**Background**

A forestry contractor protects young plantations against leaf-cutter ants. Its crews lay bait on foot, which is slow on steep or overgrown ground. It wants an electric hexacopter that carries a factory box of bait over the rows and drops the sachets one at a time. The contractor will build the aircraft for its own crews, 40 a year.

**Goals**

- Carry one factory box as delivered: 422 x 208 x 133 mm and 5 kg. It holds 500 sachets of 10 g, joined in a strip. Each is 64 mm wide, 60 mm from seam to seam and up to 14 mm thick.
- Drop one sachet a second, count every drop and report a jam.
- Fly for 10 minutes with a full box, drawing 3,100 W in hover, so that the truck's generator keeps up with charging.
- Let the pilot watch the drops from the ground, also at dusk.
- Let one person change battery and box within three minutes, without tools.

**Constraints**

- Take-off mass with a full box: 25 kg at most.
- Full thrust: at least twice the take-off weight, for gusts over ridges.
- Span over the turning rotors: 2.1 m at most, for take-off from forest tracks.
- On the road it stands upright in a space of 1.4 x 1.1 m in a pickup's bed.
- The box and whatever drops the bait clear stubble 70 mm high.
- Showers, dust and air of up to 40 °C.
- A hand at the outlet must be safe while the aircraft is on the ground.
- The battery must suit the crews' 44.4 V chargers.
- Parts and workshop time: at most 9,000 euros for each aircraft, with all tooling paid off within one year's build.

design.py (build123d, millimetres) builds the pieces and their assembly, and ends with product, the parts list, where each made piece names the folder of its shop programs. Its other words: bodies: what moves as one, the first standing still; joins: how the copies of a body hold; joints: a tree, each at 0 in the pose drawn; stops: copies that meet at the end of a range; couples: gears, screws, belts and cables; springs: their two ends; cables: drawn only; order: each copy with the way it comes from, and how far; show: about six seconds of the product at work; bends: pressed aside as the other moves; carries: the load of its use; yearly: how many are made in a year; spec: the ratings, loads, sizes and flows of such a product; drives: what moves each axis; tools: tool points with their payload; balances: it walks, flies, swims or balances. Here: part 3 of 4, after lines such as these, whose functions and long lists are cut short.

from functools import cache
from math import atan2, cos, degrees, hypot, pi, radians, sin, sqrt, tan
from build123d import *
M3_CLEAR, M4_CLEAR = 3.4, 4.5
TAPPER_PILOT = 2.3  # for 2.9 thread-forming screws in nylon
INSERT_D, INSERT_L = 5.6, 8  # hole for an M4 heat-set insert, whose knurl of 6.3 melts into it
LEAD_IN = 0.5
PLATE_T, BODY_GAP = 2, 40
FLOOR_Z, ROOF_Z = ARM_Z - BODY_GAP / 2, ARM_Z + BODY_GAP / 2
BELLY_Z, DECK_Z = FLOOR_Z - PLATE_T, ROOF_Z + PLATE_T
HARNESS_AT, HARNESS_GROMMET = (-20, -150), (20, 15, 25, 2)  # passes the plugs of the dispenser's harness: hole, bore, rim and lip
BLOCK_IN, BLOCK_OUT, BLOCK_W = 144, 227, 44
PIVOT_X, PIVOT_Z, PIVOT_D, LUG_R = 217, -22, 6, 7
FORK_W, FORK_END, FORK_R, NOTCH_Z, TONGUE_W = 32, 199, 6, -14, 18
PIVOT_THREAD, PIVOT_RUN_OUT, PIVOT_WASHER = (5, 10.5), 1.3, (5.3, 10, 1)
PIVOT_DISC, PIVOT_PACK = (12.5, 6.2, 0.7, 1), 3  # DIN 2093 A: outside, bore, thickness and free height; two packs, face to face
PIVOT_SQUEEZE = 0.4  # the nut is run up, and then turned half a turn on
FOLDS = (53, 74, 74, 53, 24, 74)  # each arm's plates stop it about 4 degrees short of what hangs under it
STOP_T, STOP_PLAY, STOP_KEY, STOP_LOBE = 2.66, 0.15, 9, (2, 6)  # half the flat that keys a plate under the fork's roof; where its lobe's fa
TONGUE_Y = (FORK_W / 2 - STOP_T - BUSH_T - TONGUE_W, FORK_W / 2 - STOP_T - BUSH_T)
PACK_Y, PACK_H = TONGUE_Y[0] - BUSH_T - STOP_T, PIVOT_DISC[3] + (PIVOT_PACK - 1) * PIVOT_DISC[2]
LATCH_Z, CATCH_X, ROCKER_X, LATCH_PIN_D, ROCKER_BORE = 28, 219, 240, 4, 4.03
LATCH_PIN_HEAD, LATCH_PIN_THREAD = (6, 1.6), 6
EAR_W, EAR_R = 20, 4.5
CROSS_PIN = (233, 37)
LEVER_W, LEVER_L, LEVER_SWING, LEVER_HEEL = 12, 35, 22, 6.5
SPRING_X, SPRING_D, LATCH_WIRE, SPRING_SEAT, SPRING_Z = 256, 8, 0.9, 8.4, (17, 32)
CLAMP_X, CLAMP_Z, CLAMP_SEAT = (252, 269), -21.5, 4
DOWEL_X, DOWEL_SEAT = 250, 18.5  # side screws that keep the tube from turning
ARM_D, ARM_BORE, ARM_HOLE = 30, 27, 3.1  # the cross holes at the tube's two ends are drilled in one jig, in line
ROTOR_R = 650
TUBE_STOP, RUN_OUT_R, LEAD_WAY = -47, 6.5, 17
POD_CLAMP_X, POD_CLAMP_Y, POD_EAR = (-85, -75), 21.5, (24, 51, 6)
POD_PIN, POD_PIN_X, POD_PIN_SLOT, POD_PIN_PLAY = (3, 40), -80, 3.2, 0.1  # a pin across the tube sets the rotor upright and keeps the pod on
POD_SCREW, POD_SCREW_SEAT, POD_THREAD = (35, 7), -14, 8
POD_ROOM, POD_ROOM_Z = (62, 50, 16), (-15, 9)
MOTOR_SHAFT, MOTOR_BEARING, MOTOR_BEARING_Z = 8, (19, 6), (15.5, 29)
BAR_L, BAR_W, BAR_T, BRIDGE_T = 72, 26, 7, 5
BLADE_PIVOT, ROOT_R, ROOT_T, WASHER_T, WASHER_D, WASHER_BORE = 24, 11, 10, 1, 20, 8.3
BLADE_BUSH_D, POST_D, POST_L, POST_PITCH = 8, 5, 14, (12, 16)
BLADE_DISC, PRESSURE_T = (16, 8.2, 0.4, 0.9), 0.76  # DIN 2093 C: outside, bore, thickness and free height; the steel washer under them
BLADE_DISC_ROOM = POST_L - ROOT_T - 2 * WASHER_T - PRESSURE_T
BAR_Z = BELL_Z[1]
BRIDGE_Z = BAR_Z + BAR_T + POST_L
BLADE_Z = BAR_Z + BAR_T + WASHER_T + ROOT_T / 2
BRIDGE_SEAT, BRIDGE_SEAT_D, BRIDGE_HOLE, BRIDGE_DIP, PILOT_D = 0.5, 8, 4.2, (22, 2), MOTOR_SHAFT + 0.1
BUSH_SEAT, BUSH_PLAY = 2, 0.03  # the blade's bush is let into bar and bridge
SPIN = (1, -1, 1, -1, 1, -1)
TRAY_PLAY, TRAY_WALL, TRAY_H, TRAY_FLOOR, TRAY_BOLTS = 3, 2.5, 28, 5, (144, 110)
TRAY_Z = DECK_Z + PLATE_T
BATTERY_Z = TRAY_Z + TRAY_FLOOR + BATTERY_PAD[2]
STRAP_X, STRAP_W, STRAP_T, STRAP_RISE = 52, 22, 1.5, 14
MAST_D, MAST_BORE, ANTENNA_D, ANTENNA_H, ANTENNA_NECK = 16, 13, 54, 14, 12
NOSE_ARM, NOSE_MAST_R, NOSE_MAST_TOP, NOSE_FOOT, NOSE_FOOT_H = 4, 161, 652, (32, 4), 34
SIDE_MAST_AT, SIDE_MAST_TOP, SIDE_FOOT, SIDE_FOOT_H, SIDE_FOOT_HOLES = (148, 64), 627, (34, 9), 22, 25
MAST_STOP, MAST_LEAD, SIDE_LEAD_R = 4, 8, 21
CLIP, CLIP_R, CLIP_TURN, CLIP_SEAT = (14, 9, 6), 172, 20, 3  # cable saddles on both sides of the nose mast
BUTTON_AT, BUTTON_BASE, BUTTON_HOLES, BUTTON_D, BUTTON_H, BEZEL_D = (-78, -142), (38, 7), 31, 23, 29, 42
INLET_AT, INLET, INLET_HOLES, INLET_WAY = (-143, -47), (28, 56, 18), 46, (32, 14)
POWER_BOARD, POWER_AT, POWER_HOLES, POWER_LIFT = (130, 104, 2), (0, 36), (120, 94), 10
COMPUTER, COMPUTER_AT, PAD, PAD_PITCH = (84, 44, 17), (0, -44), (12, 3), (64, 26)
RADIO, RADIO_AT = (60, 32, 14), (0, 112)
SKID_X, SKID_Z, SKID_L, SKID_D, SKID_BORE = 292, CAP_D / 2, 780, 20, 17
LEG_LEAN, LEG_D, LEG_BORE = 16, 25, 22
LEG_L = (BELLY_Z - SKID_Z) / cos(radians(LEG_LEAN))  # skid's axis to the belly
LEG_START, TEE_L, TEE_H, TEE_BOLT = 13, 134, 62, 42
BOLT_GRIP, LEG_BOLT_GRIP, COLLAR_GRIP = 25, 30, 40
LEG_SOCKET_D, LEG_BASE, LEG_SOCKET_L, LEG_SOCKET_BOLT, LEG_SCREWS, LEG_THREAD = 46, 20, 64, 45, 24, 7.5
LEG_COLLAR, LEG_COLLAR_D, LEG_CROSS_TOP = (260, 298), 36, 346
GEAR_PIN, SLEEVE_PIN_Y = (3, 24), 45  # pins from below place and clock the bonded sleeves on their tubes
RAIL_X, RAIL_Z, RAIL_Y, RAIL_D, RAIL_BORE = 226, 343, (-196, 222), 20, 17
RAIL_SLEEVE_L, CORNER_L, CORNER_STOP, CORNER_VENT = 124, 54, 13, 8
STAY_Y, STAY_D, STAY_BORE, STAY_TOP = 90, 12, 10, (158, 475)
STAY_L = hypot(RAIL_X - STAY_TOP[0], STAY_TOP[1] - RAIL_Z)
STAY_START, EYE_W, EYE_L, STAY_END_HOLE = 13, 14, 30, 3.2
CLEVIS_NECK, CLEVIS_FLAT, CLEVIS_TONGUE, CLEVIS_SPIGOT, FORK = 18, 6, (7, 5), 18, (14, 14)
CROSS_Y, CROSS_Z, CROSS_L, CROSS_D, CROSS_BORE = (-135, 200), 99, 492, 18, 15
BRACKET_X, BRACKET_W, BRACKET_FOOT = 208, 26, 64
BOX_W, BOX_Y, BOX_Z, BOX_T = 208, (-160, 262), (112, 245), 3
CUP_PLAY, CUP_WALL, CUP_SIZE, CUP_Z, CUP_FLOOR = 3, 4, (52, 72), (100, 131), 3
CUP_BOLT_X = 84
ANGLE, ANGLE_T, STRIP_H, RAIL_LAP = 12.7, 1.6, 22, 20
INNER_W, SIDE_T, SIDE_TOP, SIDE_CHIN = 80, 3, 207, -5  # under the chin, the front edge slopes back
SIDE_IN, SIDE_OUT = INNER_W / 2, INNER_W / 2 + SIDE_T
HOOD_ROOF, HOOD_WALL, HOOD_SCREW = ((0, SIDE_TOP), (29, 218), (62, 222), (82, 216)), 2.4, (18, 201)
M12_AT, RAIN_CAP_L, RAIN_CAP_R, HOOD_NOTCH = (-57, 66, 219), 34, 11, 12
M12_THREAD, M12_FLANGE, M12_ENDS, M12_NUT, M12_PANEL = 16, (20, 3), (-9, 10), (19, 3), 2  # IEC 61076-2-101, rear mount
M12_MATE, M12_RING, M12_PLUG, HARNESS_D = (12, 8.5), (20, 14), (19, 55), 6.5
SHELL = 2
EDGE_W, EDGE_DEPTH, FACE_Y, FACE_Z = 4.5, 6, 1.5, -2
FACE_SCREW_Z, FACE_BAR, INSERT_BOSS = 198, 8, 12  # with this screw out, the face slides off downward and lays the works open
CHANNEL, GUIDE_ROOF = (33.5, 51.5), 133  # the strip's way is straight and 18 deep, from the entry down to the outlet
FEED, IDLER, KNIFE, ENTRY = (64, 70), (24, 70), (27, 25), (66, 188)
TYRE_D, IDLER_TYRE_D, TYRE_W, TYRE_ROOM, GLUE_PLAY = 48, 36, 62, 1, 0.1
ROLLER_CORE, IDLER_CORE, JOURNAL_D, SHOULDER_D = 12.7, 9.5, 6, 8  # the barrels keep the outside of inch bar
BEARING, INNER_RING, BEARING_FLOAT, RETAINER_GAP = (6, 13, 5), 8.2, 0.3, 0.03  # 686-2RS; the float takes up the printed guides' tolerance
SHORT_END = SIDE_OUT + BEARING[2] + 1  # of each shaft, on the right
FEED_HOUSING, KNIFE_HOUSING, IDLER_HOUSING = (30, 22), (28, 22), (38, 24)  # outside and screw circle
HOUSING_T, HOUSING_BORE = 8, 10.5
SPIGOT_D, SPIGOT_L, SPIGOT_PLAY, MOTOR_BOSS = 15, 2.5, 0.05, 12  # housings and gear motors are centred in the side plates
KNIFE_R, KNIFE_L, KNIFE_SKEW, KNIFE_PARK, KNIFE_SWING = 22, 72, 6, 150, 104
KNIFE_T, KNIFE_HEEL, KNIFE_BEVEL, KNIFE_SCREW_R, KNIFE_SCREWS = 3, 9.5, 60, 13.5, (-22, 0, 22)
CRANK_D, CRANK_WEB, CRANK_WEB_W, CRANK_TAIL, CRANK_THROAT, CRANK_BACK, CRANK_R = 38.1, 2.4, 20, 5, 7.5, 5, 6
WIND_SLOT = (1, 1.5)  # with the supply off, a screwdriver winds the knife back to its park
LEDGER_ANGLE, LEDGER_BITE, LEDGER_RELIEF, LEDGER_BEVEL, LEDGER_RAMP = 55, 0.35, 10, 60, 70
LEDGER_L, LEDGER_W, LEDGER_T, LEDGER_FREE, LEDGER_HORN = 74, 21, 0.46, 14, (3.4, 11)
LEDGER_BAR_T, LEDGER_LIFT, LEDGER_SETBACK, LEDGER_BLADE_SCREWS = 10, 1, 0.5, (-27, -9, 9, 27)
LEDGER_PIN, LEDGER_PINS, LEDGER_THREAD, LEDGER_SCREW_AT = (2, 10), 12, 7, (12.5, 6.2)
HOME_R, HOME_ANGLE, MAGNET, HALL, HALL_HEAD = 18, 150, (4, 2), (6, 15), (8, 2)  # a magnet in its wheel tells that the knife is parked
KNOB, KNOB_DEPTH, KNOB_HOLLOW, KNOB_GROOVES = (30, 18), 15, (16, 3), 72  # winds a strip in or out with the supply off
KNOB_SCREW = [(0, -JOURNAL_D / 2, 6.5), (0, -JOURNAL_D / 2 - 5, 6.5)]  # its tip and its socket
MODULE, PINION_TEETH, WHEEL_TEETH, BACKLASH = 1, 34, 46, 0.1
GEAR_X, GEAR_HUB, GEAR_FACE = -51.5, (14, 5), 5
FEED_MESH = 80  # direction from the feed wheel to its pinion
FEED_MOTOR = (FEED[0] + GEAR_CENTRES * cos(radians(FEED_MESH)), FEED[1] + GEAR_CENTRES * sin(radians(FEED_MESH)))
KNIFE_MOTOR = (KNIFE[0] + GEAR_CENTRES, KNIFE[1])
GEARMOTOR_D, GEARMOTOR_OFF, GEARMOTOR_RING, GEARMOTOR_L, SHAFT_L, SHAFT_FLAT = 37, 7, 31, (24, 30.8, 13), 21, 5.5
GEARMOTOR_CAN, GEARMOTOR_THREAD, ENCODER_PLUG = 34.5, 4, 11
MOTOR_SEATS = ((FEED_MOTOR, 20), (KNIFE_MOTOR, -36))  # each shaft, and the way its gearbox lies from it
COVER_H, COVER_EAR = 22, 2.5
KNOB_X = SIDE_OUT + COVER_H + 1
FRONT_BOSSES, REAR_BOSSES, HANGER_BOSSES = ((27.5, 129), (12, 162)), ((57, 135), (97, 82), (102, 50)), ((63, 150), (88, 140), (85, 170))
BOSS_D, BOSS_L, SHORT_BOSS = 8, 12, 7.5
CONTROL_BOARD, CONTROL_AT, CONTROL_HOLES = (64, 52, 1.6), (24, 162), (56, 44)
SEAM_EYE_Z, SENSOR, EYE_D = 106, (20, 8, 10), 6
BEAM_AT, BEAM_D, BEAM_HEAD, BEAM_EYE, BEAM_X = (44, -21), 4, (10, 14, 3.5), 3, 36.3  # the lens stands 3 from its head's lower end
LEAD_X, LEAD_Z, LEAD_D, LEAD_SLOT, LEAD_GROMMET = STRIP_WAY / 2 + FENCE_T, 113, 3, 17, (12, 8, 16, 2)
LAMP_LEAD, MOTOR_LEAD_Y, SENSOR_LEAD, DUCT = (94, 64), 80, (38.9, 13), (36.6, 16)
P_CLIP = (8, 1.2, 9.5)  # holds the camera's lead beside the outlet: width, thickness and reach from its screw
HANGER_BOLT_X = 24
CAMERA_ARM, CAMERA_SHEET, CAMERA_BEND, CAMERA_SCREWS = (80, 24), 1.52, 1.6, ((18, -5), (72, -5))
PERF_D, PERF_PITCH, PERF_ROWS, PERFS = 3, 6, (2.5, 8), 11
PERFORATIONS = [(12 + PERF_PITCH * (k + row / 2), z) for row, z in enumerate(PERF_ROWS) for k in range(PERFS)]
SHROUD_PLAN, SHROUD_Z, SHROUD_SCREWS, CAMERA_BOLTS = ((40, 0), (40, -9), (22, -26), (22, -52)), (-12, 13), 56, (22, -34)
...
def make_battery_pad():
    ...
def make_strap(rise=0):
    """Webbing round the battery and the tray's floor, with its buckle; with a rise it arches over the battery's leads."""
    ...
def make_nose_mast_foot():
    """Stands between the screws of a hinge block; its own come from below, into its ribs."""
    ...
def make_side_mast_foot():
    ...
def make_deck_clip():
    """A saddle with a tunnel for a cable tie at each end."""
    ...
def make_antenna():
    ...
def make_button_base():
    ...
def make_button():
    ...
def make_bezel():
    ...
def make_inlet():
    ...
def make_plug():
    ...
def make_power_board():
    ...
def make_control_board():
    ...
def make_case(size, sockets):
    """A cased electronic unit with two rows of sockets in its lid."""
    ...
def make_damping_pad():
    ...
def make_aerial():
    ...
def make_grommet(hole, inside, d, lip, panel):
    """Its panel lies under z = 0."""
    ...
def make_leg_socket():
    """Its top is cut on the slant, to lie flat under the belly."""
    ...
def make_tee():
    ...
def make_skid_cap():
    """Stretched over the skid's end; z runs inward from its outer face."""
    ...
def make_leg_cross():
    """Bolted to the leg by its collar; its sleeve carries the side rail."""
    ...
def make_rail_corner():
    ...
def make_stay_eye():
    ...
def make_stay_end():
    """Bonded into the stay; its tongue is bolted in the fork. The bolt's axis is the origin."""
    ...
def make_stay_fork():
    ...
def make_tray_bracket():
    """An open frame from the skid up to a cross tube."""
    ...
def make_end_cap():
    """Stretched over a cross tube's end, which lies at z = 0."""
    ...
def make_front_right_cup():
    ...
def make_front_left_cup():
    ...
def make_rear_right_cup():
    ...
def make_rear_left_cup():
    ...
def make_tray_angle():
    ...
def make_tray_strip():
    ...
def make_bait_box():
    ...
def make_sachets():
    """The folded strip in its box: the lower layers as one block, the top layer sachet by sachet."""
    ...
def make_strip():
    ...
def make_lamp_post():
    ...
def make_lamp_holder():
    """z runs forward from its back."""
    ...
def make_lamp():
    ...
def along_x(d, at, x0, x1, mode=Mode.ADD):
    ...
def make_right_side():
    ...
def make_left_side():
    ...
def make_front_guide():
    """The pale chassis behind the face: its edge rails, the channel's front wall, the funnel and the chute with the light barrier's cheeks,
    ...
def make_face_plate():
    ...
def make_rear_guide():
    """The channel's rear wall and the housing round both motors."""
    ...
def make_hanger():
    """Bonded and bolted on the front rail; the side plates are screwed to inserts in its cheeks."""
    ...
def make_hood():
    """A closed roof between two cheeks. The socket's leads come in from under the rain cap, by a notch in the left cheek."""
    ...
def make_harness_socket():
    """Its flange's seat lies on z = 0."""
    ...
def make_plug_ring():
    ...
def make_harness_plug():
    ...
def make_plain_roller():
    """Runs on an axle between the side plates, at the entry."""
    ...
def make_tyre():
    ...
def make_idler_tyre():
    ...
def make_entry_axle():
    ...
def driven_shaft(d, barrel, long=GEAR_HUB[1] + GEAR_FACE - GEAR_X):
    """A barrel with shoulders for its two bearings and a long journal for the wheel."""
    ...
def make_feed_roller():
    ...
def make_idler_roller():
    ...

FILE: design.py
def make_knife_rotor():
    """A crank. The knife stands on its shoulder at +x and leads toward +y; it is skewed, so that the cut runs across the strip."""
    end, web, side, far = KNIFE_L / 2, KNIFE_L / 2 - CRANK_WEB, CRANK_WEB_W / 2, CRANK_D / 2
    on_plane = lambda depth, z: ((KNIFE_T / 2 - depth) / cos(radians(KNIFE_SKEW)) - z * tan(radians(KNIFE_SKEW)), z)  # so far behind the knife's face
    back = KNIFE_T + CRANK_BACK
    with BuildSketch() as crank:
        outline([on_plane(0, -end), on_plane(0, web), (side, web), (side, end), on_plane(back, end), on_plane(back, -web), (-side, -web), (-side, -end)])
        fillet(crank.vertices().filter_by(lambda v: abs(v.Y) < end - 1 and abs(v.X) < side - 1), CRANK_R)
    with BuildPart() as rotor:
        driven_shaft(CRANK_D, KNIFE_L)
        with BuildSketch(Plane.YZ.offset(KNIFE_HEEL)):  # over the shoulder, only the knife's backing is left
            Rectangle(2 * CRANK_D, KNIFE_L)
            outline([on_plane(KNIFE_T, -end), on_plane(KNIFE_T, end), on_plane(back, end), on_plane(back, -end)], CUT)
        extrude(amount=far, mode=CUT)
        with BuildSketch(Plane.YZ.offset(KNIFE_HEEL)):
            Rectangle(2 * CRANK_D, KNIFE_L)
            add(crank.sketch, mode=CUT)
        extrude(amount=-CRANK_D, mode=CUT)
        slab((-far, CRANK_THROAT), across(CRANK_D), across(2 * web), CUT)
        slab((-far, -CRANK_TAIL), across(CRANK_D), across(KNIFE_L), CUT)
        for x in KNIFE_SCREWS:
            bore(M3_CLEAR, *[point(KNIFE_BED, (x, KNIFE_SCREW_R, depth)) for depth in (0, 2 * back)])
        slab(across(WIND_SLOT[0]), across(JOURNAL_D), (-SHORT_END, WIND_SLOT[1] - SHORT_END), CUT)
    return rotor.part


def knife_reach(x):
    """How far the edge stands out at x, to lie on the knife's circle."""
    return sqrt(KNIFE_R ** 2 - (KNIFE_BED * Pos(x, 0, 0)).position.Y ** 2)


def make_knife():
    """Lies along x; its edge is at +y, on its leading face z = 0. Its ground heel stands on the crank's shoulder."""
    run = KNIFE_T / tan(radians(KNIFE_BEVEL))
    with BuildPart() as knife:
        for x in (KNIFE_L * k / 4 for k in range(-2, 3)):
            with BuildSketch(Plane.YZ.offset(x)):
                outline([(KNIFE_HEEL, 0), (knife_reach(x), 0), (knife_reach(x) - run, KNIFE_T), (KNIFE_HEEL, KNIFE_T)])
        loft()
        for x in KNIFE_SCREWS:
            bore(3, (x, KNIFE_SCREW_R, 0), (x, KNIFE_SCREW_R, KNIFE_T))
    return knife.part


def make_ledger():
    """The spring blade; it cuts with its edge along x. The horn stands beside the strip, where the knife arrives first."""
    (horn, reach), end = LEDGER_HORN, LEDGER_L / 2
    with BuildPart() as ledger:
        with BuildSketch():
            outline([(-end, 0), (end - horn, 0), (end - horn, -reach), (end, -reach), (end, LEDGER_W), (-end, LEDGER_W)])
            with Locations(*LEDGER_BLADE_HOLES):
                Circle(M3_CLEAR / 2, mode=CUT)
        extrude(amount=LEDGER_T)
        with BuildSketch(Plane.YZ.offset(-end)):
            outline([(0, 0), (LEDGER_T / tan(radians(LEDGER_BEVEL)), LEDGER_T), (0, LEDGER_T)])
        extrude(amount=LEDGER_L - horn, mode=CUT)
    return ledger.part


def make_ledger_bar():
    """Pinned and screwed between the side plates. Its ramp strips the seam off the tyre and backs it for the cut; its step limits the blade's lift."""
    step, top = LEDGER_T + LEDGER_LIFT, LEDGER_T + LEDGER_BAR_T
    with BuildPart() as bar:
        with BuildSketch(Plane.YZ):
            outline([(LEDGER_SETBACK, step), (LEDGER_FREE, step), (LEDGER_FREE, LEDGER_T), (LEDGER_W, LEDGER_T), (LEDGER_W, top),
                     (LEDGER_SETBACK + (top - step) / tan(radians(LEDGER_RAMP)), top)])
        extrude(amount=SIDE_IN, both=True)
        for at in LEDGER_BLADE_HOLES:
            bore(3, (*at, 0), (*at, LEDGER_THREAD + LEDGER_T))
        for s in SIDES:
            along_x(3, LEDGER_SCREW_AT, s * SIDE_IN, s * (SIDE_IN - LEDGER_THREAD), CUT)
            for at in LEDGER_PINS_AT:
                along_x(LEDGER_PIN[0], at, s * SIDE_IN, s * (SIDE_OUT - LEDGER_PIN[1] - 1), CUT)
    return bar.part


def bearing_housing(d, circle):
    r, spigot, seat_r, depth = d / 2, (SPIGOT_D - SPIGOT_PLAY) / 2, (BEARING[1] + RETAINER_GAP) / 2, BEARING[2] + BEARING_FLOAT
    with BuildPart() as housing:
        add(turned([(seat_r + 0.3, -SPIGOT_L), (spigot - 0.3, -SPIGOT_L), (spigot, 0.3 - SPIGOT_L), (spigot, 0), (r, 0), (r, HOUSING_T - 1), (r - 1, HOUSING_T),
                    (HOUSING_BORE / 2, HOUSING_T), (HOUSING_BORE / 2, depth), (seat_r, depth), (seat_r, 0.3 - SPIGOT_L)]))
        with GridLocations(0, circle, 1, 2):
            Hole(1.5)
    return housing.part


def make_feed_housing():
    return bearing_housing(*FEED_HOUSING)


def make_knife_housing():
    return bearing_housing(*KNIFE_HOUSING)


def make_idler_housing():
    return bearing_housing(*IDLER_HOUSING)


def spur_gear(teeth):
    """Involute teeth, 20 degrees, with a tooth and the set screw on +x."""
    pitch_r = MODULE * teeth / 2
    base, root, tip = pitch_r * cos(radians(20)), pitch_r - 1.25 * MODULE, pitch_r + MODULE
    involute = lambda r: sqrt(max(r * r / base ** 2 - 1, 0)) - atan2(sqrt(max(r * r - base ** 2, 0)), base)
    half = lambda r: degrees((pi * MODULE / 2 - BACKLASH) / (2 * pitch_r) + involute(pitch_r) - involute(r))
    flank = lambda s: [polar(r, s * half(r)) for r in (root, pitch_r, tip)]
    with BuildSketch() as tooth:
        with BuildLine():
            for s in SIDES:
                ThreePointArc(*flank(s))
            Line(flank(1)[2], flank(-1)[2])
            Polyline(flank(1)[0], (root - MODULE, 0), flank(-1)[0])
        make_face()
    with BuildPart() as gear:
        with BuildSketch(Plane.XY.offset(GEAR_HUB[1])):
            Circle(root)
            with PolarLocations(0, teeth):
                add(tooth.sketch)
        extrude(amount=GEAR_FACE)
        Cylinder(GEAR_HUB[0] / 2, GEAR_HUB[1], align=STANDING)
        Hole(JOURNAL_D / 2 + 0.01)
        bore(3, (0, 0, GEAR_HUB[1] / 2), (GEAR_HUB[0], 0, GEAR_HUB[1] / 2))
    return gear.part


def make_pinion():
    return spur_gear(PINION_TEETH)


def make_wheel():
    with BuildPart() as wheel:
        add(spur_gear(WHEEL_TEETH))
        with Locations(MAGNET_AT):
            Cylinder((MAGNET[0] + GLUE_PLAY) / 2, MAGNET[1], align=STANDING, mode=CUT)
    return wheel.part


def make_hall_switch():
    """Its head lies on the side plate, under z = 0."""
    (d, length), (head, high) = HALL, HALL_HEAD
    return turned([(0, -high), (head / 2, -high), (head / 2, 0), (d / 2, 0), (d / 2, length - LEAD_IN), (d / 2 - LEAD_IN, length), (0, length)])

def make_knob():
    d, high = KNOB
    with BuildPart() as knob:
        Cylinder(d / 2, high, align=STANDING)
        chamfer(knob.edges().group_by(Axis.Z)[-1], 0.6)
        with BuildSketch(Plane.XY.offset(1.5)), PolarLocations(d / 2, KNOB_GROOVES, 180 / KNOB_GROOVES):
            Rectangle(0.5, 0.5, rotation=45)
        extrude(amount=high - 4, mode=CUT)
        bore(KNOB_HOLLOW[0], (0, 0, 0), (0, 0, KNOB_HOLLOW[1]))
        bore(JOURNAL_D + 0.06, (0, 0, 0), (0, 0, KNOB_DEPTH))
        bore(4, (0, 0, KNOB_SCREW[0][2]), (0, -d, KNOB_SCREW[0][2]))
        slab(across(0.8), (0.2 * d, d), (high - 0.3, high), CUT)  # index mark
    return knob.part


def make_knob_screw():
    with BuildPart() as screw:
        rod(4, *KNOB_SCREW)
        with BuildSketch(Plane(KNOB_SCREW[1], z_dir=BACK)):
            RegularPolygon(1, 6, major_radius=False)
        extrude(amount=2.5, mode=CUT)
    return screw.part


def cover_sketch(less):
    rim = ((KNIFE, 26), (KNIFE_MOTOR, 25), (FEED, 28), (FEED_MOTOR, 25), (IDLER, 23))
    with BuildSketch(Plane.YZ.offset(-SIDE_OUT)) as cover:
        for (a, ra), (b, rb) in zip(rim, (*rim[1:], rim[0])):
            band(a, ra - less, b, rb - less)
        outline([at for at, _ in rim])
    return cover.sketch


def make_gear_cover():
    with BuildPart() as cover:
        extrude(cover_sketch(-0.8), amount=-COVER_H)
        with BuildSketch(Plane.YZ.offset(-SIDE_OUT)):
            for at in COVER_EARS:
                band(at, 4.5, FEED, 12)
        extrude(amount=-COVER_EAR)
        extrude(cover_sketch(0.8), amount=1.6 - COVER_H, mode=CUT)
        for at in COVER_EARS:
            along_x(M3_CLEAR, at, -SIDE_OUT, -SIDE_OUT - COVER_EAR, CUT)
        along_x(JOURNAL_D + 2, FEED, -SIDE_OUT, -KNOB_X, CUT)
        with Locations(CAMERA_ARMS * Pos(-SIDE_OUT, CAMERA_ARM[0] / 2, 0)):  # notch over the camera bracket
            Box(2 * CAMERA_SHEET + 1, CAMERA_ARM[0] + 1, CAMERA_ARM[1] + 1, mode=CUT)
    return cover.part


def make_gearmotor():
    """Its gearbox lies off the shaft, toward -y."""
    gears, can, encoder = GEARMOTOR_L
    r, end = GEARMOTOR_D / 2, -gears - can
    with BuildPart() as motor:
        with Locations((0, -GEARMOTOR_OFF, 0)):
            Cylinder(r, 3, align=HANGING)
            Cylinder(r - 0.3, gears, align=HANGING)
            with Locations((0, 0, 1 - gears)):
                Cylinder(r, 1, align=HANGING)
            with Locations((0, 0, -gears)):
                Cylinder(GEARMOTOR_CAN / 2, can, align=HANGING)
            with PolarLocations(GEARMOTOR_RING / 2, 6, 30):
                Cylinder(1.5, 2 * GEARMOTOR_THREAD, mode=CUT)
        fillet(motor.edges().filter_by(GeomType.CIRCLE).group_by(Axis.Z)[0], 2)
        Cylinder(MOTOR_BOSS / 2, 6, align=STANDING)
        Cylinder(JOURNAL_D / 2 + 0.03, 12, mode=CUT)
        with Locations((0, -GEARMOTOR_OFF, end)):
            Cylinder(5, 2.5, align=HANGING)  # rear bearing
            with GridLocations(22, 0, 2, 1):
                Box(0.5, 3, 6, align=HANGING)  # terminals
            with Locations((0, 0, -2.5)):
                Cylinder(GEARMOTOR_CAN / 2 - 1, 1.6, align=HANGING)  # encoder board
                Cylinder(7, encoder - 2.5, align=HANGING)  # its magnet
                with Locations((0, -ENCODER_PLUG, 0)):
                    Box(15, 6, 7, align=HANGING)
    return motor.part


def make_gearmotor_shaft():
    with BuildPart() as shaft:
        rod(JOURNAL_D, (0, 0, -5.9), (0, 0, SHAFT_L))
        chamfer(shaft.edges().group_by(Axis.Z)[-1], LEAD_IN)
        slab(across(JOURNAL_D), (SHAFT_FLAT - JOURNAL_D / 2, JOURNAL_D), (SHAFT_L - 12, SHAFT_L), CUT)
    return shaft.part


def make_sensor():
    """Looks along +y."""
    with BuildPart() as sensor:
        Box(*SENSOR, align=(Align.CENTER, Align.MAX, Align.CENTER))
        for s in SIDES:
            bore(2.4, (s * 1.5, 0, 0), (s * 1.5, -1, 0))
    return sensor.part


def make_barrier_head():
    """Looks along -z."""
    with BuildPart() as head:
        with Locations((0, BEAM_HEAD[1] / 2 - BEAM_EYE)):
            Box(*BEAM_HEAD, align=STANDING)
        Cylinder(BEAM_D / 2 - 0.5, 0.5, align=STANDING, mode=CUT)
    return head.part


# ---------------------------------------------------------------- camera; y runs back along the bracket's arms
def make_camera_bracket():
    (l, h), t = CAMERA_ARM, CAMERA_SHEET
    with BuildPart() as bracket:
        with BuildSketch():
            for grow, mode in ((t, Mode.ADD), (0, CUT)):
                with Locations((0, l)):
                    RectangleRounded(2 * (SIDE_OUT + grow), 2 * (l + grow), CAMERA_BEND + grow, mode=mode)
            with Locations((0, 2 * l)):
                Rectangle(4 * SIDE_OUT, 2 * l, mode=CUT)
        extrude(amount=h / 2, both=True)
        with BuildSketch(Plane.YZ):
            with Locations(*PERFORATIONS):
                Circle(PERF_D / 2)
            with Locations(*CAMERA_SCREWS):
                Circle(M3_CLEAR / 2)
        extrude(amount=2 * SIDE_OUT, both=True, mode=CUT)
        for s in SIDES:
            bore(M3_CLEAR, (s * SHROUD_SCREWS / 2, 0, 0), (s * SHROUD_SCREWS / 2, -t, 0))
    return bracket.part


def make_camera_shroud():
    plan = [*SHROUD_PLAN, *[(-x, y) for x, y in SHROUD_PLAN[::-1]]]
    low, top = SHROUD_Z
    with BuildPart() as shroud:
        with BuildSketch(Plane.XY.offset(low)) as rim:
            outline(plan)
            fillet(rim.vertices().filter_by(lambda v: v.Y < 0), 3)
        extrude(amount=top - low)
        with BuildSketch(Plane.XY.offset(low)):
            outline(plan)
            offset(amount=-SHELL - 0.5, kind=Kind.INTERSECTION, mode=Mode.REPLACE)
        extrude(amount=top - low - 3, mode=CUT)
        for s in SIDES:
            x = s * SHROUD_SCREWS / 2
            rod(BOSS_D, (x, 0, 0), (x, -BOSS_L - 3, 0))
            bore(TAPPER_PILOT, (x, 0, 0), (x, 1 - BOSS_L, 0))
            bore(M3_CLEAR, (s * CAMERA_BOLTS[0] / 2, CAMERA_BOLTS[1], 0), (s * CAMERA_BOLTS[0] / 2, CAMERA_BOLTS[1], top))
            with BuildSketch(Plane.XY.offset(top)), Locations((0, CAMERA_BOLTS[1] + s * 9)):  # vents
                SlotOverall(30, 5)
            extrude(amount=-3, mode=CUT)
    return shroud.part


def make_camera():
    """A bought unit: base, finned video transmitter, and the lens head at its left."""
    low, top = SHROUD_Z[0], SHROUD_Z[1] - 3
    y, z = CAMERA_BOLTS[1] + 6, low - 15
    with BuildPart() as camera:
        slab(across(34), (CAMERA_BOLTS[1] - 13, CAMERA_BOLTS[1] + 16), (low - 6, top))
        along_x(28, (y, z), -18, 18)
        with Locations(*[(x, y, z - 12) for x in range(-14, 15, 4)]):
            Box(1.6, 30, 14, mode=CUT)
        along_x(26, (y, z), 18, 27)
        along_x(10, (y, z), 25, 27, CUT)
        slab((-17, -27), (y - 22, y - 6), (low - 10, low - 2))
        slab((-25, -48), (y - 32, y - 6), (low - 16, low + 8))
        rod(14, (-37, y - 19, low - 16), (-37, y - 19, low - 20))  # the lens looks down at the outlet
        for s in SIDES:
            bore(3, (s * CAMERA_BOLTS[0] / 2, CAMERA_BOLTS[1], top), (s * CAMERA_BOLTS[0] / 2, CAMERA_BOLTS[1], top - 7))
    return camera.part


# ---------------------------------------------------------------- standard parts
@cache
def make_screw(d, length, kind="button"):
    """ISO 7380 button head, ISO 4762 cap head or a pan-head thread-forming screw."""
    r, key = d / 2, {3: 2, 4: 2.5}.get(d, 2) + 0.5 * (kind == "cap")
    head, high = {"button": (0.95 * d, 0.55 * d), "cap": (0.75 * d + 0.5, d), "pan": (2.75, 2.4)}[kind]
    tip = [(0, -length), (0.3, -length), (r, 0.8 * d - length)] if kind == "pan" else [(0, -length), (r - 0.12 * d, -length), (r, 0.12 * d - length)]
    crown = {"button": [(head, 0.15 * high), (0.9 * head, 0.42 * high), (0.45 * head, high)], "cap": [(head, high - 0.3), (head - 0.25, high)],
             "pan": [(head, 1.3), (1.8, high)]}[kind]
    with BuildPart() as screw:
        add(turned([*tip, (r, 0), (head, 0), *crown, (0, high)]))
        with BuildSketch(Plane.XY.offset(high)):
            if kind == "pan":
                Rectangle(3, 0.7)
                Rectangle(0.7, 3)
            else:
                RegularPolygon(key / 2, 6, major_radius=False)
        extrude(amount=-0.55 * high, mode=CUT)
    return screw.part


@cache
def make_nut(d, flats, high, collar=0):
    with BuildPart() as nut:
        with BuildSketch():
            RegularPolygon(flats / 2, 6, major_radius=False)
        extrude(amount=high)
        if collar:
            Cylinder(0.46 * flats, collar, align=STANDING)
        Hole(d / 2)
    return nut.part


def make_standoff(length, flats=5.5):
    with BuildPart() as standoff:
        Cylinder(0.59 * flats, length, align=STANDING)
        chamfer(standoff.edges().filter_by(GeomType.CIRCLE), 0.08 * flats)
        with BuildSketch():
            RegularPolygon(flats / 2, 6, major_radius=False, rotation=30)
        extrude(amount=length, mode=Mode.INTERSECT)
        Hole(1.5)
    return standoff.part


def make_dowel(d, length):
    c = d / 10
    return turned([(0, 0), (d / 2 - c, 0), (d / 2, c), (d / 2, length - c), (d / 2 - c, length), (0, length)])


def make_spring_pin(d, length):
    """As fitted; it runs down from z = 0."""
    with BuildPart() as pin:
        Cylinder(d / 2, length, align=HANGING)
        chamfer(pin.edges().filter_by(GeomType.CIRCLE), d / 10)
        Hole(0.3 * d)
        slab(across(0.12 * d), (0, -d), (0, -length), CUT)
    return pin.part


def make_latch_pin(length):
    """A binding post: its head lies over z = 0, and a screw goes into its other end."""
    r, (head, high) = LATCH_PIN_D / 2, LATCH_PIN_HEAD
    with BuildPart() as pin:
        add(turned([(0, high), (0.25 * head, high), (0.45 * head, 0.4 * high), (head / 2, 0.15 * high), (head / 2, 0), (r, 0), (r, 0.2 - length), (r - 0.2, -length),
                    (1.5, -length), (1.5, LATCH_PIN_THREAD - length), (0, LATCH_PIN_THREAD - length)]))
        with BuildSketch(Plane.XY.offset(high)):
            RegularPolygon(1, 6, major_radius=False)
        extrude(amount=-0.7 * high, mode=CUT)
    return pin.part


def make_disc_spring(outside, inside, t, high):
    """Drawn free, into what it presses; its outer edge stands on z = 0."""
    return turned([(outside / 2, 0), (outside / 2, t), (inside / 2, high), (inside / 2, high - t)])


def make_p_clip():
    """Closed round a lead that runs along y; its screw stands at the origin."""
    w, t, reach = P_CLIP
    r = LEAD_D / 2
    with BuildPart() as clip:
        with BuildSketch():
            Circle(w / 2)
            Rectangle(reach, w, align=(Align.MIN, Align.CENTER))
            Circle(M3_CLEAR / 2, mode=CUT)
        extrude(amount=2 * t)
        for d, mode in ((2 * (r + t), Mode.ADD), (LEAD_D, CUT)):
            rod(d, *[(reach, y, r + t) for y in across(w)], mode)
    return clip.part


def make_set_screw(d, length):
    return turned([(0, 0), (d / 2, 0), (d / 2, 0.12 * d - length), (0.38 * d, -length), (0, -length)])


def make_insert():
    """As melted in."""
    return turned([(2, 0), (INSERT_D / 2, 0), (INSERT_D / 2, -INSERT_L), (2, -INSERT_L)])


# ---------------------------------------------------------------- where the copies go
def on_axis(at, x=0, turn=0, way=LEFT):
    """On the dispenser: z across it, x toward its back and then turned upward."""
    return DISPENSER * Plane(origin=(x, *at), x_dir=BACK, z_dir=way).location * Rot(0, 0, turn * way[0])


def on_sides(centres, x):
    return [on_axis(at, s * x, 0, (s, 0, 0)) for s in SIDES for at in centres]


def upright(origin):
    """On the dispenser, facing forward."""
    return DISPENSER * Plane(origin=origin, x_dir=RIGHT, z_dir=FRONT).location


def along(origin, way, x_dir):
    return Plane(origin=origin, x_dir=x_dir, z_dir=way).location


def on_pivot(y, way):
    return along((PIVOT_X, y, PIVOT_Z), way, RIGHT)


def stop_places(fold):
    return [arm * on_pivot(y, FRONT) for arm, own in zip(ARM, FOLDS) if own == fold for y in (FORK_W / 2, PACK_Y + STOP_T)]


def bolts(joints):
    return [place * facing(Vector(at) + Vector(way) * grip / 2, way) for place, at, way, grip in joints]


def nuts(joints):
    return [place * facing(Vector(at) - Vector(way) * grip / 2, -Vector(way)) for place, at, way, grip in joints]


def from_above(centres, z):
    return [Pos(x, y, z) for x, y in centres]


def from_below(centres, z):
    return [facing((x, y, z), DOWN) for x, y in centres]


HERE = Pos(0, 0, 0)
FEED_TURN = FEED_MESH - 10 * 360 / WHEEL_TEETH  # a tooth of each wheel stands in a gap of its pinion
WHEELS = [on_axis(FEED, 0, FEED_TURN), on_axis(KNIFE, 0, KNIFE_PARK)]
PINIONS = [on_axis(FEED_MOTOR, 0, FEED_MESH - 7.5 * 360 / PINION_TEETH), on_axis(KNIFE_MOTOR, 0, (180 + (180 - KNIFE_PARK) * WHEEL_TEETH) / PINION_TEETH),
           on_axis(IDLER, 0, 180 + (180 - FEED_TURN * WHEEL_TEETH) / PINION_TEETH)]
KNOB_PLACE = WHEELS[0] * Pos(0, 0, KNOB_X) * Rot(0, 0, 90)
PIVOT_DISCS = [on_pivot(PACK_Y - PACK_H + s * k * PIVOT_DISC[2], (0, s, 0)) for s in SIDES for k in range(PIVOT_PACK)[::-s]]
BLADE_DISCS = [facing((0, 0, BRIDGE_Z - BLADE_Z - BLADE_DISC_ROOM / 2 - s * BLADE_DISC[3]), (0, 0, s)) for s in SIDES]
FLAT_X = SHAFT_FLAT - JOURNAL_D / 2
LATCH_PINS = (((CATCH_X, LATCH_Z), EAR_W), ((ROCKER_X, LATCH_Z), EAR_W), (CROSS_PIN, LEVER_W))
LATCH_HEADS, LATCH_TAILS = ([facing((x, s * length / 2, z), (0, s, 0)) for (x, z), length in LATCH_PINS] for s in (-1, 1))
GEAR_PINS = [*[(s * SKID_X, 0, SKID_Z) for s in SIDES], *[(s * RAIL_X, s * y, RAIL_Z) for s in SIDES for y in RAIL_PINS]]
KNIFE_PLACE = WHEELS[1] * KNIFE_BED
HARNESS_SOCKET = DISPENSER * along(M12_AT, BACK, UP)
HARNESS_PLUG = HARNESS_SOCKET * Pos(0, 0, M12_ENDS[1] - M12_MATE[1])
LEAD_CLIP = CAMERA * along((SIDE_OUT + CAMERA_SHEET, *CAMERA_SCREWS[1]), RIGHT, (0, 1, -0.7))
SHROUD = CAMERA * Pos(0, -CAMERA_SHEET, 0)
LAMP_HOLDER = along((LAMP_AT[0], LAMP_Y, LAMP_AT[1]), FRONT, RIGHT)
LAMP_POST_PLACE = Pos(LAMP_POST_X, RAIL_Y[0], RAIL_Z)
END_RAIL_X = RAIL_X - CORNER_STOP
# bolted joints: place, centre, the way the head faces, grip
TUBE_JOINTS = [*[(b, (0, 0, 0), RIGHT, BOLT_GRIP) for b in BRACKET],
               *[(b, (BRACKET_X - SKID_X, 0, CROSS_Z - SKID_Z), FRONT, BOLT_GRIP) for b in BRACKET],
               *[(HERE, (s * CUP_BOLT_X, y, CROSS_Z), way, BOLT_GRIP) for y, way in zip(CROSS_Y, (BACK, FRONT)) for s in SIDES],
               *[(DISPENSER, (s * HANGER_BOLT_X, *HANGER_AT), UP, BOLT_GRIP) for s in SIDES],
               (LAMP_POST_PLACE, (0, 0, 0), FRONT, BOLT_GRIP)]
LEG_JOINTS = [(leg, (0, 0, z), FRONT, LEG_BOLT_GRIP) for z in (TEE_BOLT, LEG_L - LEG_SOCKET_BOLT) for leg in LEG]
COLLAR_JOINTS = [(leg, (0, 0, sum(LEG_COLLAR) / 2), FRONT, COLLAR_GRIP) for leg in LEG]
STAY_JOINTS = [(stay, (0, 0, STAY_L), (0, s, 0), FORK[1]) for stay, s in zip(STAY, SIDES * 2)]
DECK_JOINTS = [(HERE, (*at, ROOF_Z + (PLATE_T + t) / 2), UP, PLATE_T + t) for t, holes in ((SIDE_FOOT[1], SIDE_FOOT_BOLTS), (BUTTON_BASE[1], BUTTON_BOLTS)) for at in holes]
TRAY_JOINTS = [(HERE, (*at, DECK_Z + (PLATE_T + TRAY_FLOOR - 2) / 2), UP, PLATE_T + TRAY_FLOOR - 2) for at in grid((0, 0), TRAY_BOLTS)]
CLIP_JOINTS = [(HERE, (*at, ROOF_Z + (PLATE_T + CLIP_SEAT) / 2), UP, PLATE_T + CLIP_SEAT) for at in CLIP_BOLTS]
ALL_JOINTS = TUBE_JOINTS + LEG_JOINTS + COLLAR_JOINTS + STAY_JOINTS + DECK_JOINTS + TRAY_JOINTS + CLIP_JOINTS

if __name__ == "__main__":
    def copies(piece, places):
        return [place * piece for place in places]

    def each(places, *spots):
        return [place * spot for place in places for spot in spots or [HERE]]

    m3x8, tapper, short_tapper = make_screw(3, 8), make_screw(2.9, 13, "pan"), make_screw(2.9, 9.5, "pan")
    lock_nut, gearmotor, gearmotor_shaft = make_nut(3, 5.5, 2.4, 4), make_gearmotor(), make_gearmotor_shaft()
    assembly = Compound(children=[
        Pos(0, 0, BELLY_Z) * make_bottom_plate(),  # Bottom plate-1
        Pos(0, 0, ROOF_Z) * make_top_plate(),  # Top plate-1
        Pos(0, 0, DECK_Z) * make_hatch(),  # Hatch-1
        *copies(make_side_wall(), each(WALL, Plane.YZ.offset(-PLATE_T / 2).location)),  # Side wall
        *copies(make_standoff(BODY_GAP), from_above(RIM_POSTS + HATCH_POSTS, FLOOR_Z)),  # Standoff
        *copies(m3x8, from_below(CORNER_HOLES + RIM_POSTS + HATCH_POSTS, BELLY_Z)),  # Belly screw
        *copies(m3x8, from_above(CORNER_HOLES + RIM_POSTS, DECK_Z)),  # Deck screw
        *copies(make_screw(3, 10), from_above(HATCH_POSTS, TRAY_Z)),  # Hatch screw
        *copies(make_hinge_block(), ARM),  # Hinge block
        *copies(make_arm_socket(), ARM),  # Arm socket
        *copies(make_pivot_bush(), each(ARM, on_pivot(TONGUE_Y[1], BACK), on_pivot(TONGUE_Y[0], FRONT))),  # Pivot bush
        *copies(make_nose_stop_plate(), stop_places(FOLDS[NOSE_ARM])),  # Nose stop plate
        *copies(make_short_stop_plate(), stop_places(FOLDS[0])),  # Short stop plate
        *copies(make_long_stop_plate(), stop_places(FOLDS[1])),  # Long stop plate
        *copies(make_disc_spring(*PIVOT_DISC), each(ARM, *PIVOT_DISCS)),  # Pivot spring
        *copies(make_pivot_pin(), each(ARM, on_pivot(PACK_Y - 2 * PACK_H + PIVOT_SQUEEZE, FRONT))),  # Pivot pin
        *copies(make_ring(*PIVOT_WASHER), each(ARM, on_pivot(BLOCK_W / 2, BACK))),  # Pivot washer
        *copies(make_nut(5, 8, 4.7, 6.2), each(ARM, on_pivot(BLOCK_W / 2 + PIVOT_WASHER[2], BACK))),  # Pivot nut
        *copies(make_latch_pin(EAR_W), each(ARM, LATCH_HEADS[0])),  # Catch pin
        *copies(make_latch_pin(EAR_W), each(ARM, LATCH_HEADS[1])),  # Rocker pin
        *copies(make_latch_hook(), ARM),  # Latch hook
        *copies(make_latch_lever(), ARM),  # Latch lever
        *copies(make_latch_pin(LEVER_W), each(ARM, LATCH_HEADS[2])),  # Hook pin
        *copies(make_screw(3, 5), each(ARM, *LATCH_TAILS)),  # Latch screw
        *copies(make_spring(SPRING_D, LATCH_WIRE, SPRING_Z[1] - SPRING_Z[0]), each(ARM, Pos(SPRING_X, 0, SPRING_Z[0]))),  # Latch spring
        *copies(make_screw(3, 12, "cap"), each(ARM, *[facing((x, -CLAMP_SEAT, CLAMP_Z), FRONT) for x in CLAMP_X])),  # Socket screw
        *copies(make_screw(3, 6), each(ARM, *[facing((DOWEL_X, s * DOWEL_SEAT, 0), (0, s, 0)) for s in SIDES])),  # Tube screw
        *copies(make_tube(ARM_D, ARM_BORE, ROTOR_R + TUBE_STOP - ARM_START, [DOWEL_X - ARM_START, ROTOR_R + POD_PIN_X - ARM_START], hole=ARM_HOLE), each(ARM, along((ARM_START, 0, 0), RIGHT, DOWN))),  # Arm tube
        *copies(make_dowel(*POD_PIN), each(POD, facing((POD_PIN_X, -POD_PIN[1] / 2, 0), BACK))),  # Pod pin
        *copies(make_pod_top(), POD),  # Pod top
        *copies(make_pod_base(), POD),  # Pod base
        *copies(make_screw(3, 18, "cap"), each(POD, *from_above(POD_CLAMPS, POD_EAR[2]))),  # Pod clamp screw
        *copies(lock_nut, each(POD, *from_below(POD_CLAMPS, -POD_EAR[2]))),  # Pod clamp nut
        *copies(make_screw(3, 20, "cap"), each(POD, *[facing((POD_SCREW[0], s * POD_SCREW[1], POD_SCREW_SEAT), DOWN) for s in SIDES])),  # Pod screw
        *copies(make_speed_controller(), each(POD, Pos(0, 0, POD_ROOM_Z[0]))),  # Speed controller
        *copies(make_motor_base(), POD),  # Motor base
        *copies(make_motor_winding(), POD),  # Motor winding
        *copies(make_ring(MOTOR_SHAFT + 0.04, *MOTOR_BEARING), each(POD, *[Pos(0, 0, z) for z in MOTOR_BEARING_Z])),  # Motor bearing
        *copies(make_motor_bell(), HUB),  # Motor bell
        *copies(make_screw(4, 12), each(POD, *from_below(MOTOR_SCREWS, POD_ROOM_Z[1]))),  # Motor screw
        *copies(make_blade_bar(), each(HUB, Pos(0, 0, BAR_Z))),  # Blade bar
        *copies(make_blade_bridge(), each(HUB, Pos(0, 0, BRIDGE_Z))),  # Blade bridge
        *copies(make_blade_post(), each(HUB, *from_above(grid((0, 0), POST_PITCH), BAR_Z + BAR_T))),  # Blade post
        *copies(make_screw(3, 30), each(HUB, *from_above(grid((0, 0), POST_PITCH), BRIDGE_Z + BRIDGE_T - BRIDGE_DIP[1]))),  # Propeller screw
        *copies(make_blade_bush(), each(BLADE, Pos(0, 0, -ROOT_T / 2 - WASHER_T - BUSH_SEAT))),  # Blade bush
        *copies(make_thrust_washer(), each(BLADE, Pos(0, 0, -ROOT_T / 2 - WASHER_T), Pos(0, 0, ROOT_T / 2))),  # Thrust washer
        *copies(make_pressure_washer(), each(BLADE, Pos(0, 0, ROOT_T / 2 + WASHER_T))),  # Pressure washer
        *copies(make_disc_spring(*BLADE_DISC), each(BLADE, *BLADE_DISCS)),  # Blade spring
        *copies(make_screw(4, 25), each(BLADE, Pos(0, 0, BRIDGE_Z + BRIDGE_T - BRIDGE_SEAT - BLADE_Z))),  # Blade screw
        *copies(make_blade_ccw(), [b for n, b in enumerate(BLADE) if SPIN[n // 2] > 0]),  # Blade CCW
        *copies(make_blade_cw(), [b for n, b in enumerate(BLADE) if SPIN[n // 2] < 0]),  # Blade CW
        Pos(0, 0, TRAY_Z) * make_battery_tray(),  # Battery tray-1
        *copies(make_battery_pad(), from_above([(x, 0) for x in across(TRAY_BOLTS[0])], TRAY_Z + TRAY_FLOOR)),  # Battery pad
        Pos(0, 0, BATTERY_Z) * make_battery(),  # Battery-1
        Pos(STRAP_X, 0, BATTERY_Z) * make_strap(),  # Battery strap-1
        Pos(-STRAP_X, 0, BATTERY_Z) * make_strap(STRAP_RISE),  # Lead strap-1
        Pos(*INLET_AT, DECK_Z) * make_inlet(),  # Battery socket-1
        Pos(*INLET_AT, DECK_Z + INLET[2]) * make_plug(),  # Battery plug-1
        *copies(m3x8, from_below(INLET_SCREWS, ROOF_Z)),  # Inlet screw
        NOSE_MAST * make_nose_mast_foot(),  # Nose mast foot-1
        *copies(short_tapper, from_below(NOSE_FOOT_HOLES, ROOF_Z)),  # Mast screw
        NOSE_MAST * Pos(0, 0, MAST_STOP) * make_tube(MAST_D, MAST_BORE, NOSE_MAST_TOP - ANTENNA_H - DECK_Z - MAST_STOP),  # Nose mast-1
        SIDE_MAST * make_side_mast_foot(),  # Side mast foot-1
        SIDE_MAST * Pos(0, 0, MAST_STOP) * make_tube(MAST_D, MAST_BORE, SIDE_MAST_TOP - ANTENNA_H - DECK_Z - MAST_STOP),  # Side mast-1
        *copies(make_antenna(), [NOSE_MAST * Pos(0, 0, NOSE_MAST_TOP - DECK_Z), Pos(*SIDE_MAST_AT, SIDE_MAST_TOP)]),  # Antenna
        Pos(*BUTTON_AT, DECK_Z) * make_button_base(),  # Button base-1
        Pos(*BUTTON_AT, DECK_Z) * make_button(),  # Arming button-1
        Pos(*BUTTON_AT, DECK_Z) * make_bezel(),  # Button bezel-1
        *copies(make_deck_clip(), CLIPS),  # Deck clip
        Pos(*POWER_AT, FLOOR_Z + POWER_LIFT) * make_power_board(),  # Power board-1
        *copies(make_standoff(POWER_LIFT), from_above(grid(POWER_AT, POWER_HOLES), FLOOR_Z)),  # Board standoff
        *copies(make_screw(3, 6), from_below(grid(POWER_AT, POWER_HOLES), BELLY_Z) + from_above(grid(POWER_AT, POWER_HOLES), FLOOR_Z + POWER_LIFT + POWER_BOARD[2])),  # Board screw
        *copies(make_damping_pad(), from_above(grid(COMPUTER_AT, PAD_PITCH), FLOOR_Z)),  # Damping pad
        Pos(*COMPUTER_AT, FLOOR_Z + PAD[1]) * make_case(COMPUTER, 6),  # Flight computer-1
        Pos(*RADIO_AT, FLOOR_Z) * make_case(RADIO, 3),  # Radio-1
        *copies(make_aerial(), from_above(AERIALS, BELLY_Z)),  # Aerial
        *copies(make_nut(6, 10, 3), from_above(AERIALS, FLOOR_Z)),  # Aerial nut
        Pos(*HARNESS_AT, FLOOR_Z) * make_grommet(*HARNESS_GROMMET, PLATE_T),  # Grommet-1
        *copies(make_leg_socket(), each(LEG, Pos(0, 0, LEG_L))),  # Leg socket

        *copies(make_gear_spacer(), from_above(GEAR_HOLES, FLOOR_Z)),  # Gear spacer
        *copies(make_screw(4, 50, "cap"), from_above(GEAR_HOLES, DECK_Z)),  # Gear screw
        *copies(make_tube(LEG_D, LEG_BORE, LEG_L - LEG_BASE - LEG_START, [z - LEG_START for z in (TEE_BOLT, sum(LEG_COLLAR) / 2, LEG_L - LEG_SOCKET_BOLT)]), each(LEG, Pos(0, 0, LEG_START))),  # Leg
        *copies(make_tee(), LEG),  # Tee
        *copies(make_leg_cross(), LEG),  # Leg cross
        *copies(make_tube(SKID_D, SKID_BORE, SKID_TUBE_L, [y + SKID_TUBE_L / 2 for y in CROSS_Y], pinned=[SKID_TUBE_L / 2]), [along((s * SKID_X, -SKID_TUBE_L / 2, SKID_Z), BACK, UP) for s in SIDES]),  # Skid
        *copies(make_skid_cap(), [facing((s * SKID_X, t * SKID_L / 2, SKID_Z), (0, -t, 0)) for s in SIDES for t in (-1, 1)]),  # Skid cap
        *copies(make_tray_bracket(), BRACKET),  # Tray bracket
        *copies(make_tube(CROSS_D, CROSS_BORE, CROSS_L, [CROSS_L / 2 + s * x for s in SIDES for x in (CUP_BOLT_X, BRACKET_X)]), [along((-CROSS_L / 2, y, CROSS_Z), RIGHT, DOWN) for y in CROSS_Y]),  # Cross tube
        *copies(make_end_cap(), [facing((s * CROSS_L / 2, y, CROSS_Z), (s, 0, 0)) for s in SIDES for y in CROSS_Y]),  # End cap
        HERE * make_front_right_cup(),  # Front right cup-1
        HERE * make_front_left_cup(),  # Front left cup-1
        HERE * make_rear_right_cup(),  # Rear right cup-1
        HERE * make_rear_left_cup(),  # Rear left cup-1
        *copies(make_tray_angle(), [along((s * (CUP_X + ANGLE_T), y, BOX_Z[0] - ANGLE_T), (0, s, 0), (-s, 0, 0)) for s, y in zip(SIDES, ANGLE_Y)]),  # Tray angle
        *copies(make_tray_strip(), [along((0, y, CUP_Z[0] + 2 + STRIP_H / 2), way, RIGHT) for y, way in zip(CUP_Y, (FRONT, BACK))]),  # Tray strip
        HERE * make_bait_box(),  # Bait box-1
        HERE * make_sachets(),  # Sachets-1
        DISPENSER * make_strip(),  # Sachet strip-1
        *copies(make_tube(RAIL_D, RAIL_BORE, RAIL_Y[1] - RAIL_Y[0] - 2 * CORNER_STOP, pinned=[y - RAIL_Y[0] - CORNER_STOP for y in RAIL_PINS]), [along((s * RAIL_X, RAIL_Y[0] + CORNER_STOP, RAIL_Z), BACK, UP) for s in SIDES]),  # Side rail
        along((-END_RAIL_X, RAIL_Y[0], RAIL_Z), RIGHT, DOWN) * make_tube(RAIL_D, RAIL_BORE, 2 * END_RAIL_X, [END_RAIL_X + LAMP_POST_X], [END_RAIL_X + s * HANGER_BOLT_X for s in SIDES]),  # Front rail-1
        along((-END_RAIL_X, RAIL_Y[1], RAIL_Z), RIGHT, DOWN) * make_tube(RAIL_D, RAIL_BORE, 2 * END_RAIL_X),  # Rear rail-1
        *copies(make_rail_corner(), CORNER),  # Rail corner
        *copies(make_stay_eye(), STAY),  # Stay eye
        *copies(make_spring_pin(*GEAR_PIN), [Pos(x, y, z + GEAR_PIN[1] / 2) for x, y, z in GEAR_PINS]),  # Gear pin
        *copies(make_tube(STAY_D, STAY_BORE, STAY_L - CLEVIS_NECK - STAY_START), each(STAY, Pos(0, 0, STAY_START))),  # Stay
        *copies(make_stay_end(), each(STAY, Pos(0, 0, STAY_L))),  # Stay end
        *copies(make_stay_fork(), STAY_FOOT),  # Stay fork
        *copies(make_insert(), STAY_FOOT),  # Fork insert
        *copies(make_screw(3, 30), bolts(TUBE_JOINTS)),  # Tube bolt
        *copies(make_screw(3, 35, "cap"), bolts(LEG_JOINTS)),  # Leg bolt
        *copies(make_screw(3, 45, "cap"), bolts(COLLAR_JOINTS)),  # Collar bolt
        *copies(make_screw(3, 20), bolts(STAY_JOINTS)),  # Stay bolt
        *copies(make_screw(3, 16), bolts(DECK_JOINTS)),  # Deck bolt
        *copies(make_screw(3, 10), bolts(TRAY_JOINTS)),  # Tray bolt
        *copies(make_screw(3, 10), bolts(CLIP_JOINTS)),  # Clip bolt
        *copies(lock_nut, nuts(ALL_JOINTS)),  # Lock nut
        LAMP_POST_PLACE * make_lamp_post(),  # Lamp post-1
        LAMP_HOLDER * make_lamp_holder(),  # Lamp holder-1
        *copies(make_lamp(), each([LAMP_HOLDER], *[Pos(s * LAMP_PITCH / 2, 0, LAMP_BAR[1] + 5 - LAMP_L) for s in SIDES])),  # Lamp
        *copies(tapper, [facing((LAMP_POST_X, LAMP_Y + 4, z), BACK) for z in LAMP_SCREWS_Z]),  # Lamp screw
        DISPENSER * make_hanger(),  # Hanger-1
        *copies(make_insert(), on_sides(HANGER_BOSSES, SIDE_IN)),  # Hanger insert
        on_axis((0, 0), SIDE_IN, 0, RIGHT) * make_right_side(),  # Right side-1
        on_axis((0, 0), -SIDE_OUT, 0, RIGHT) * make_left_side(),  # Left side-1
        on_axis(LAMP_LEAD, SIDE_OUT, 0, RIGHT) * make_grommet(*LEAD_GROMMET, SIDE_T),  # Lead grommet-1
        DISPENSER * make_front_guide(),  # Front guide-1
        upright((0, FACE_Y + PLATE_T, FACE_Z)) * make_face_plate(),  # Face plate-1
        upright((0, FACE_Y + PLATE_T, FACE_SCREW_Z)) * make_insert(),  # Face insert-1
        upright((0, FACE_Y, FACE_SCREW_Z)) * make_screw(4, 10),  # Face screw-1
        DISPENSER * make_rear_guide(),  # Rear guide-1
        DISPENSER * make_hood(),  # Hood-1
        HARNESS_SOCKET * make_harness_socket(),  # Harness socket-1
        HARNESS_SOCKET * Pos(0, 0, M12_PANEL) * make_nut(M12_THREAD, *M12_NUT),  # Socket nut-1
        HARNESS_PLUG * make_harness_plug(),  # Harness plug-1
        HARNESS_PLUG * make_plug_ring(),  # Plug ring-1
        DISPENSER * make_gear_cover(),  # Gear cover-1
        *copies(tapper, on_sides(REAR_BOSSES, SIDE_OUT)[:4]),  # Side screw
        *copies(short_tapper, on_sides(FRONT_BOSSES, SIDE_OUT)),  # Guide screw
        *copies(tapper, [on_axis(at, -SIDE_OUT - COVER_EAR) for at in COVER_EARS]),  # Cover screw
        *copies(make_screw(4, 10), on_sides(HANGER_BOSSES, SIDE_OUT)),  # Hanger screw
        *copies(tapper, [place for n, place in enumerate(on_sides(CAMERA_HOLES, SIDE_OUT + CAMERA_SHEET)) if n != 1]),  # Bracket screw
        LEAD_CLIP * make_p_clip(),  # Lead clip-1
        LEAD_CLIP * Pos(0, 0, 2 * P_CLIP[1]) * make_screw(2.9, 16, "pan"),  # Lead clip screw-1
        *copies(short_tapper, on_sides([HOOD_SCREW], SIDE_OUT)),  # Hood screw
        on_axis(ENTRY) * make_entry_axle(),  # Entry axle-1
        on_axis(ENTRY) * make_plain_roller(),  # Plain roller-1
        *copies(make_screw(4, 10), on_sides([ENTRY], SIDE_OUT)),  # Axle screw
        WHEELS[0] * make_feed_roller(),  # Feed roller-1
        WHEELS[0] * make_tyre(),  # Tyre-1
        KNOB_PLACE * make_knob(),  # Feed knob-1
        KNOB_PLACE * Pos(0, JOURNAL_D - SHAFT_FLAT, 0) * make_knob_screw(),  # Knob screw-1
        PINIONS[2] * make_idler_roller(),  # Idler roller-1
        PINIONS[2] * make_idler_tyre(),  # Idler tyre-1
        WHEELS[1] * make_knife_rotor(),  # Knife rotor-1
        KNIFE_PLACE * make_knife(),  # Knife-1
        *copies(m3x8, each([KNIFE_PLACE], *[Pos(x, KNIFE_SCREW_R, KNIFE_T + CRANK_BACK) for x in KNIFE_SCREWS])),  # Knife screw
        DISPENSER * LEDGER * make_ledger(),  # Ledger-1
        DISPENSER * LEDGER * make_ledger_bar(),  # Ledger bar-1
        *copies(make_screw(3, 6), each([DISPENSER * LEDGER], *from_below(LEDGER_BLADE_HOLES, 0))),  # Ledger blade screw
        *copies(m3x8, on_sides([LEDGER_HOLE], SIDE_OUT)),  # Ledger screw
        *copies(make_spring_pin(*LEDGER_PIN), on_sides(LEDGER_PIN_HOLES, SIDE_OUT)),  # Ledger pin
        *copies(make_feed_housing(), on_sides([FEED], SIDE_OUT)),  # Feed housing
        *copies(make_knife_housing(), on_sides([KNIFE], SIDE_OUT)),  # Knife housing
        *copies(make_idler_housing(), on_sides([IDLER], SIDE_OUT)),  # Idler housing
        *copies(m3x8, [DISPENSER * facing((s * SIDE_IN, *at), (-s, 0, 0)) for s in SIDES for at in HOUSING_SCREWS]),  # Housing screw
        *copies(make_ring(INNER_RING + 0.4, *BEARING[1:]), on_sides(SHAFTS, SIDE_OUT)),  # Bearing outer ring
        *copies(make_ring(BEARING[0], INNER_RING, BEARING[2]), on_sides(SHAFTS, SIDE_OUT)),  # Bearing inner ring
        *copies(make_wheel(), each(WHEELS, Pos(0, 0, -GEAR_X))),  # Wheel
        WHEELS[1] * Pos(0, 0, -GEAR_X) * Pos(*MAGNET_AT) * make_dowel(*MAGNET),  # Home magnet-1
        on_axis(HOME, -SIDE_IN) * make_hall_switch(),  # Home switch-1
        *copies(make_pinion(), each(PINIONS, Pos(0, 0, -GEAR_X))),  # Pinion
        *copies(make_set_screw(3, 4), each(WHEELS + PINIONS, facing((FLAT_X + 4, 0, GEAR_HUB[1] / 2 - GEAR_X), RIGHT))),  # Set screw
        on_axis(FEED_MOTOR, -SIDE_IN, MOTOR_SEATS[0][1] - 90) * gearmotor,  # Feed motor-1
        PINIONS[0] * Pos(0, 0, SIDE_IN) * Rot(0, 0, -90) * gearmotor_shaft,  # Feed motor shaft-1
        on_axis(KNIFE_MOTOR, -SIDE_IN, MOTOR_SEATS[1][1] - 90) * gearmotor,  # Knife motor-1
        PINIONS[1] * Pos(0, 0, SIDE_IN) * Rot(0, 0, -90) * gearmotor_shaft,  # Knife motor shaft-1
        *copies(make_screw(3, 6), [on_axis(at, -SIDE_OUT) for at in GEARMOTOR_SCREWS]),  # Gearmotor screw
        upright((0, *CONTROL_AT)) * make_control_board(),  # Control board-1
        *copies(short_tapper, [upright((x, CONTROL_AT[0] - CONTROL_BOARD[2], z)) for x, z in grid((0, CONTROL_AT[1]), CONTROL_HOLES)]),  # Control screw
        DISPENSER * Pos(0, CHANNEL[0] - SHELL, SEAM_EYE_Z) * make_sensor(),  # Optical sensor-1
        on_axis(BEAM_AT, BEAM_X, 0, RIGHT) * make_barrier_head(),  # Barrier receiver-1
        on_axis(BEAM_AT, -BEAM_X, 180) * make_barrier_head(),  # Barrier sender-1
        CAMERA * make_camera_bracket(),  # Camera bracket-1
        SHROUD * make_camera_shroud(),  # Camera shroud-1
        SHROUD * make_camera(),  # Camera-1
        *copies(short_tapper, [CAMERA * facing((s * SHROUD_SCREWS / 2, 0, 0), BACK) for s in SIDES]),  # Shroud screw
        *copies(m3x8, [SHROUD * Pos(s * CAMERA_BOLTS[0] / 2, CAMERA_BOLTS[1], SHROUD_Z[1]) for s in SIDES]),  # Camera screw
    ])


# ---------------------------------------------------------------- the product
def made(folder, material, finish, **more):
    return {"folder": folder, "material": material, "finish": finish, **more}


def bought(name, material, finish, grams, **more):
    return {"bought": name, "material": material, "finish": finish, "grams": grams, **more}
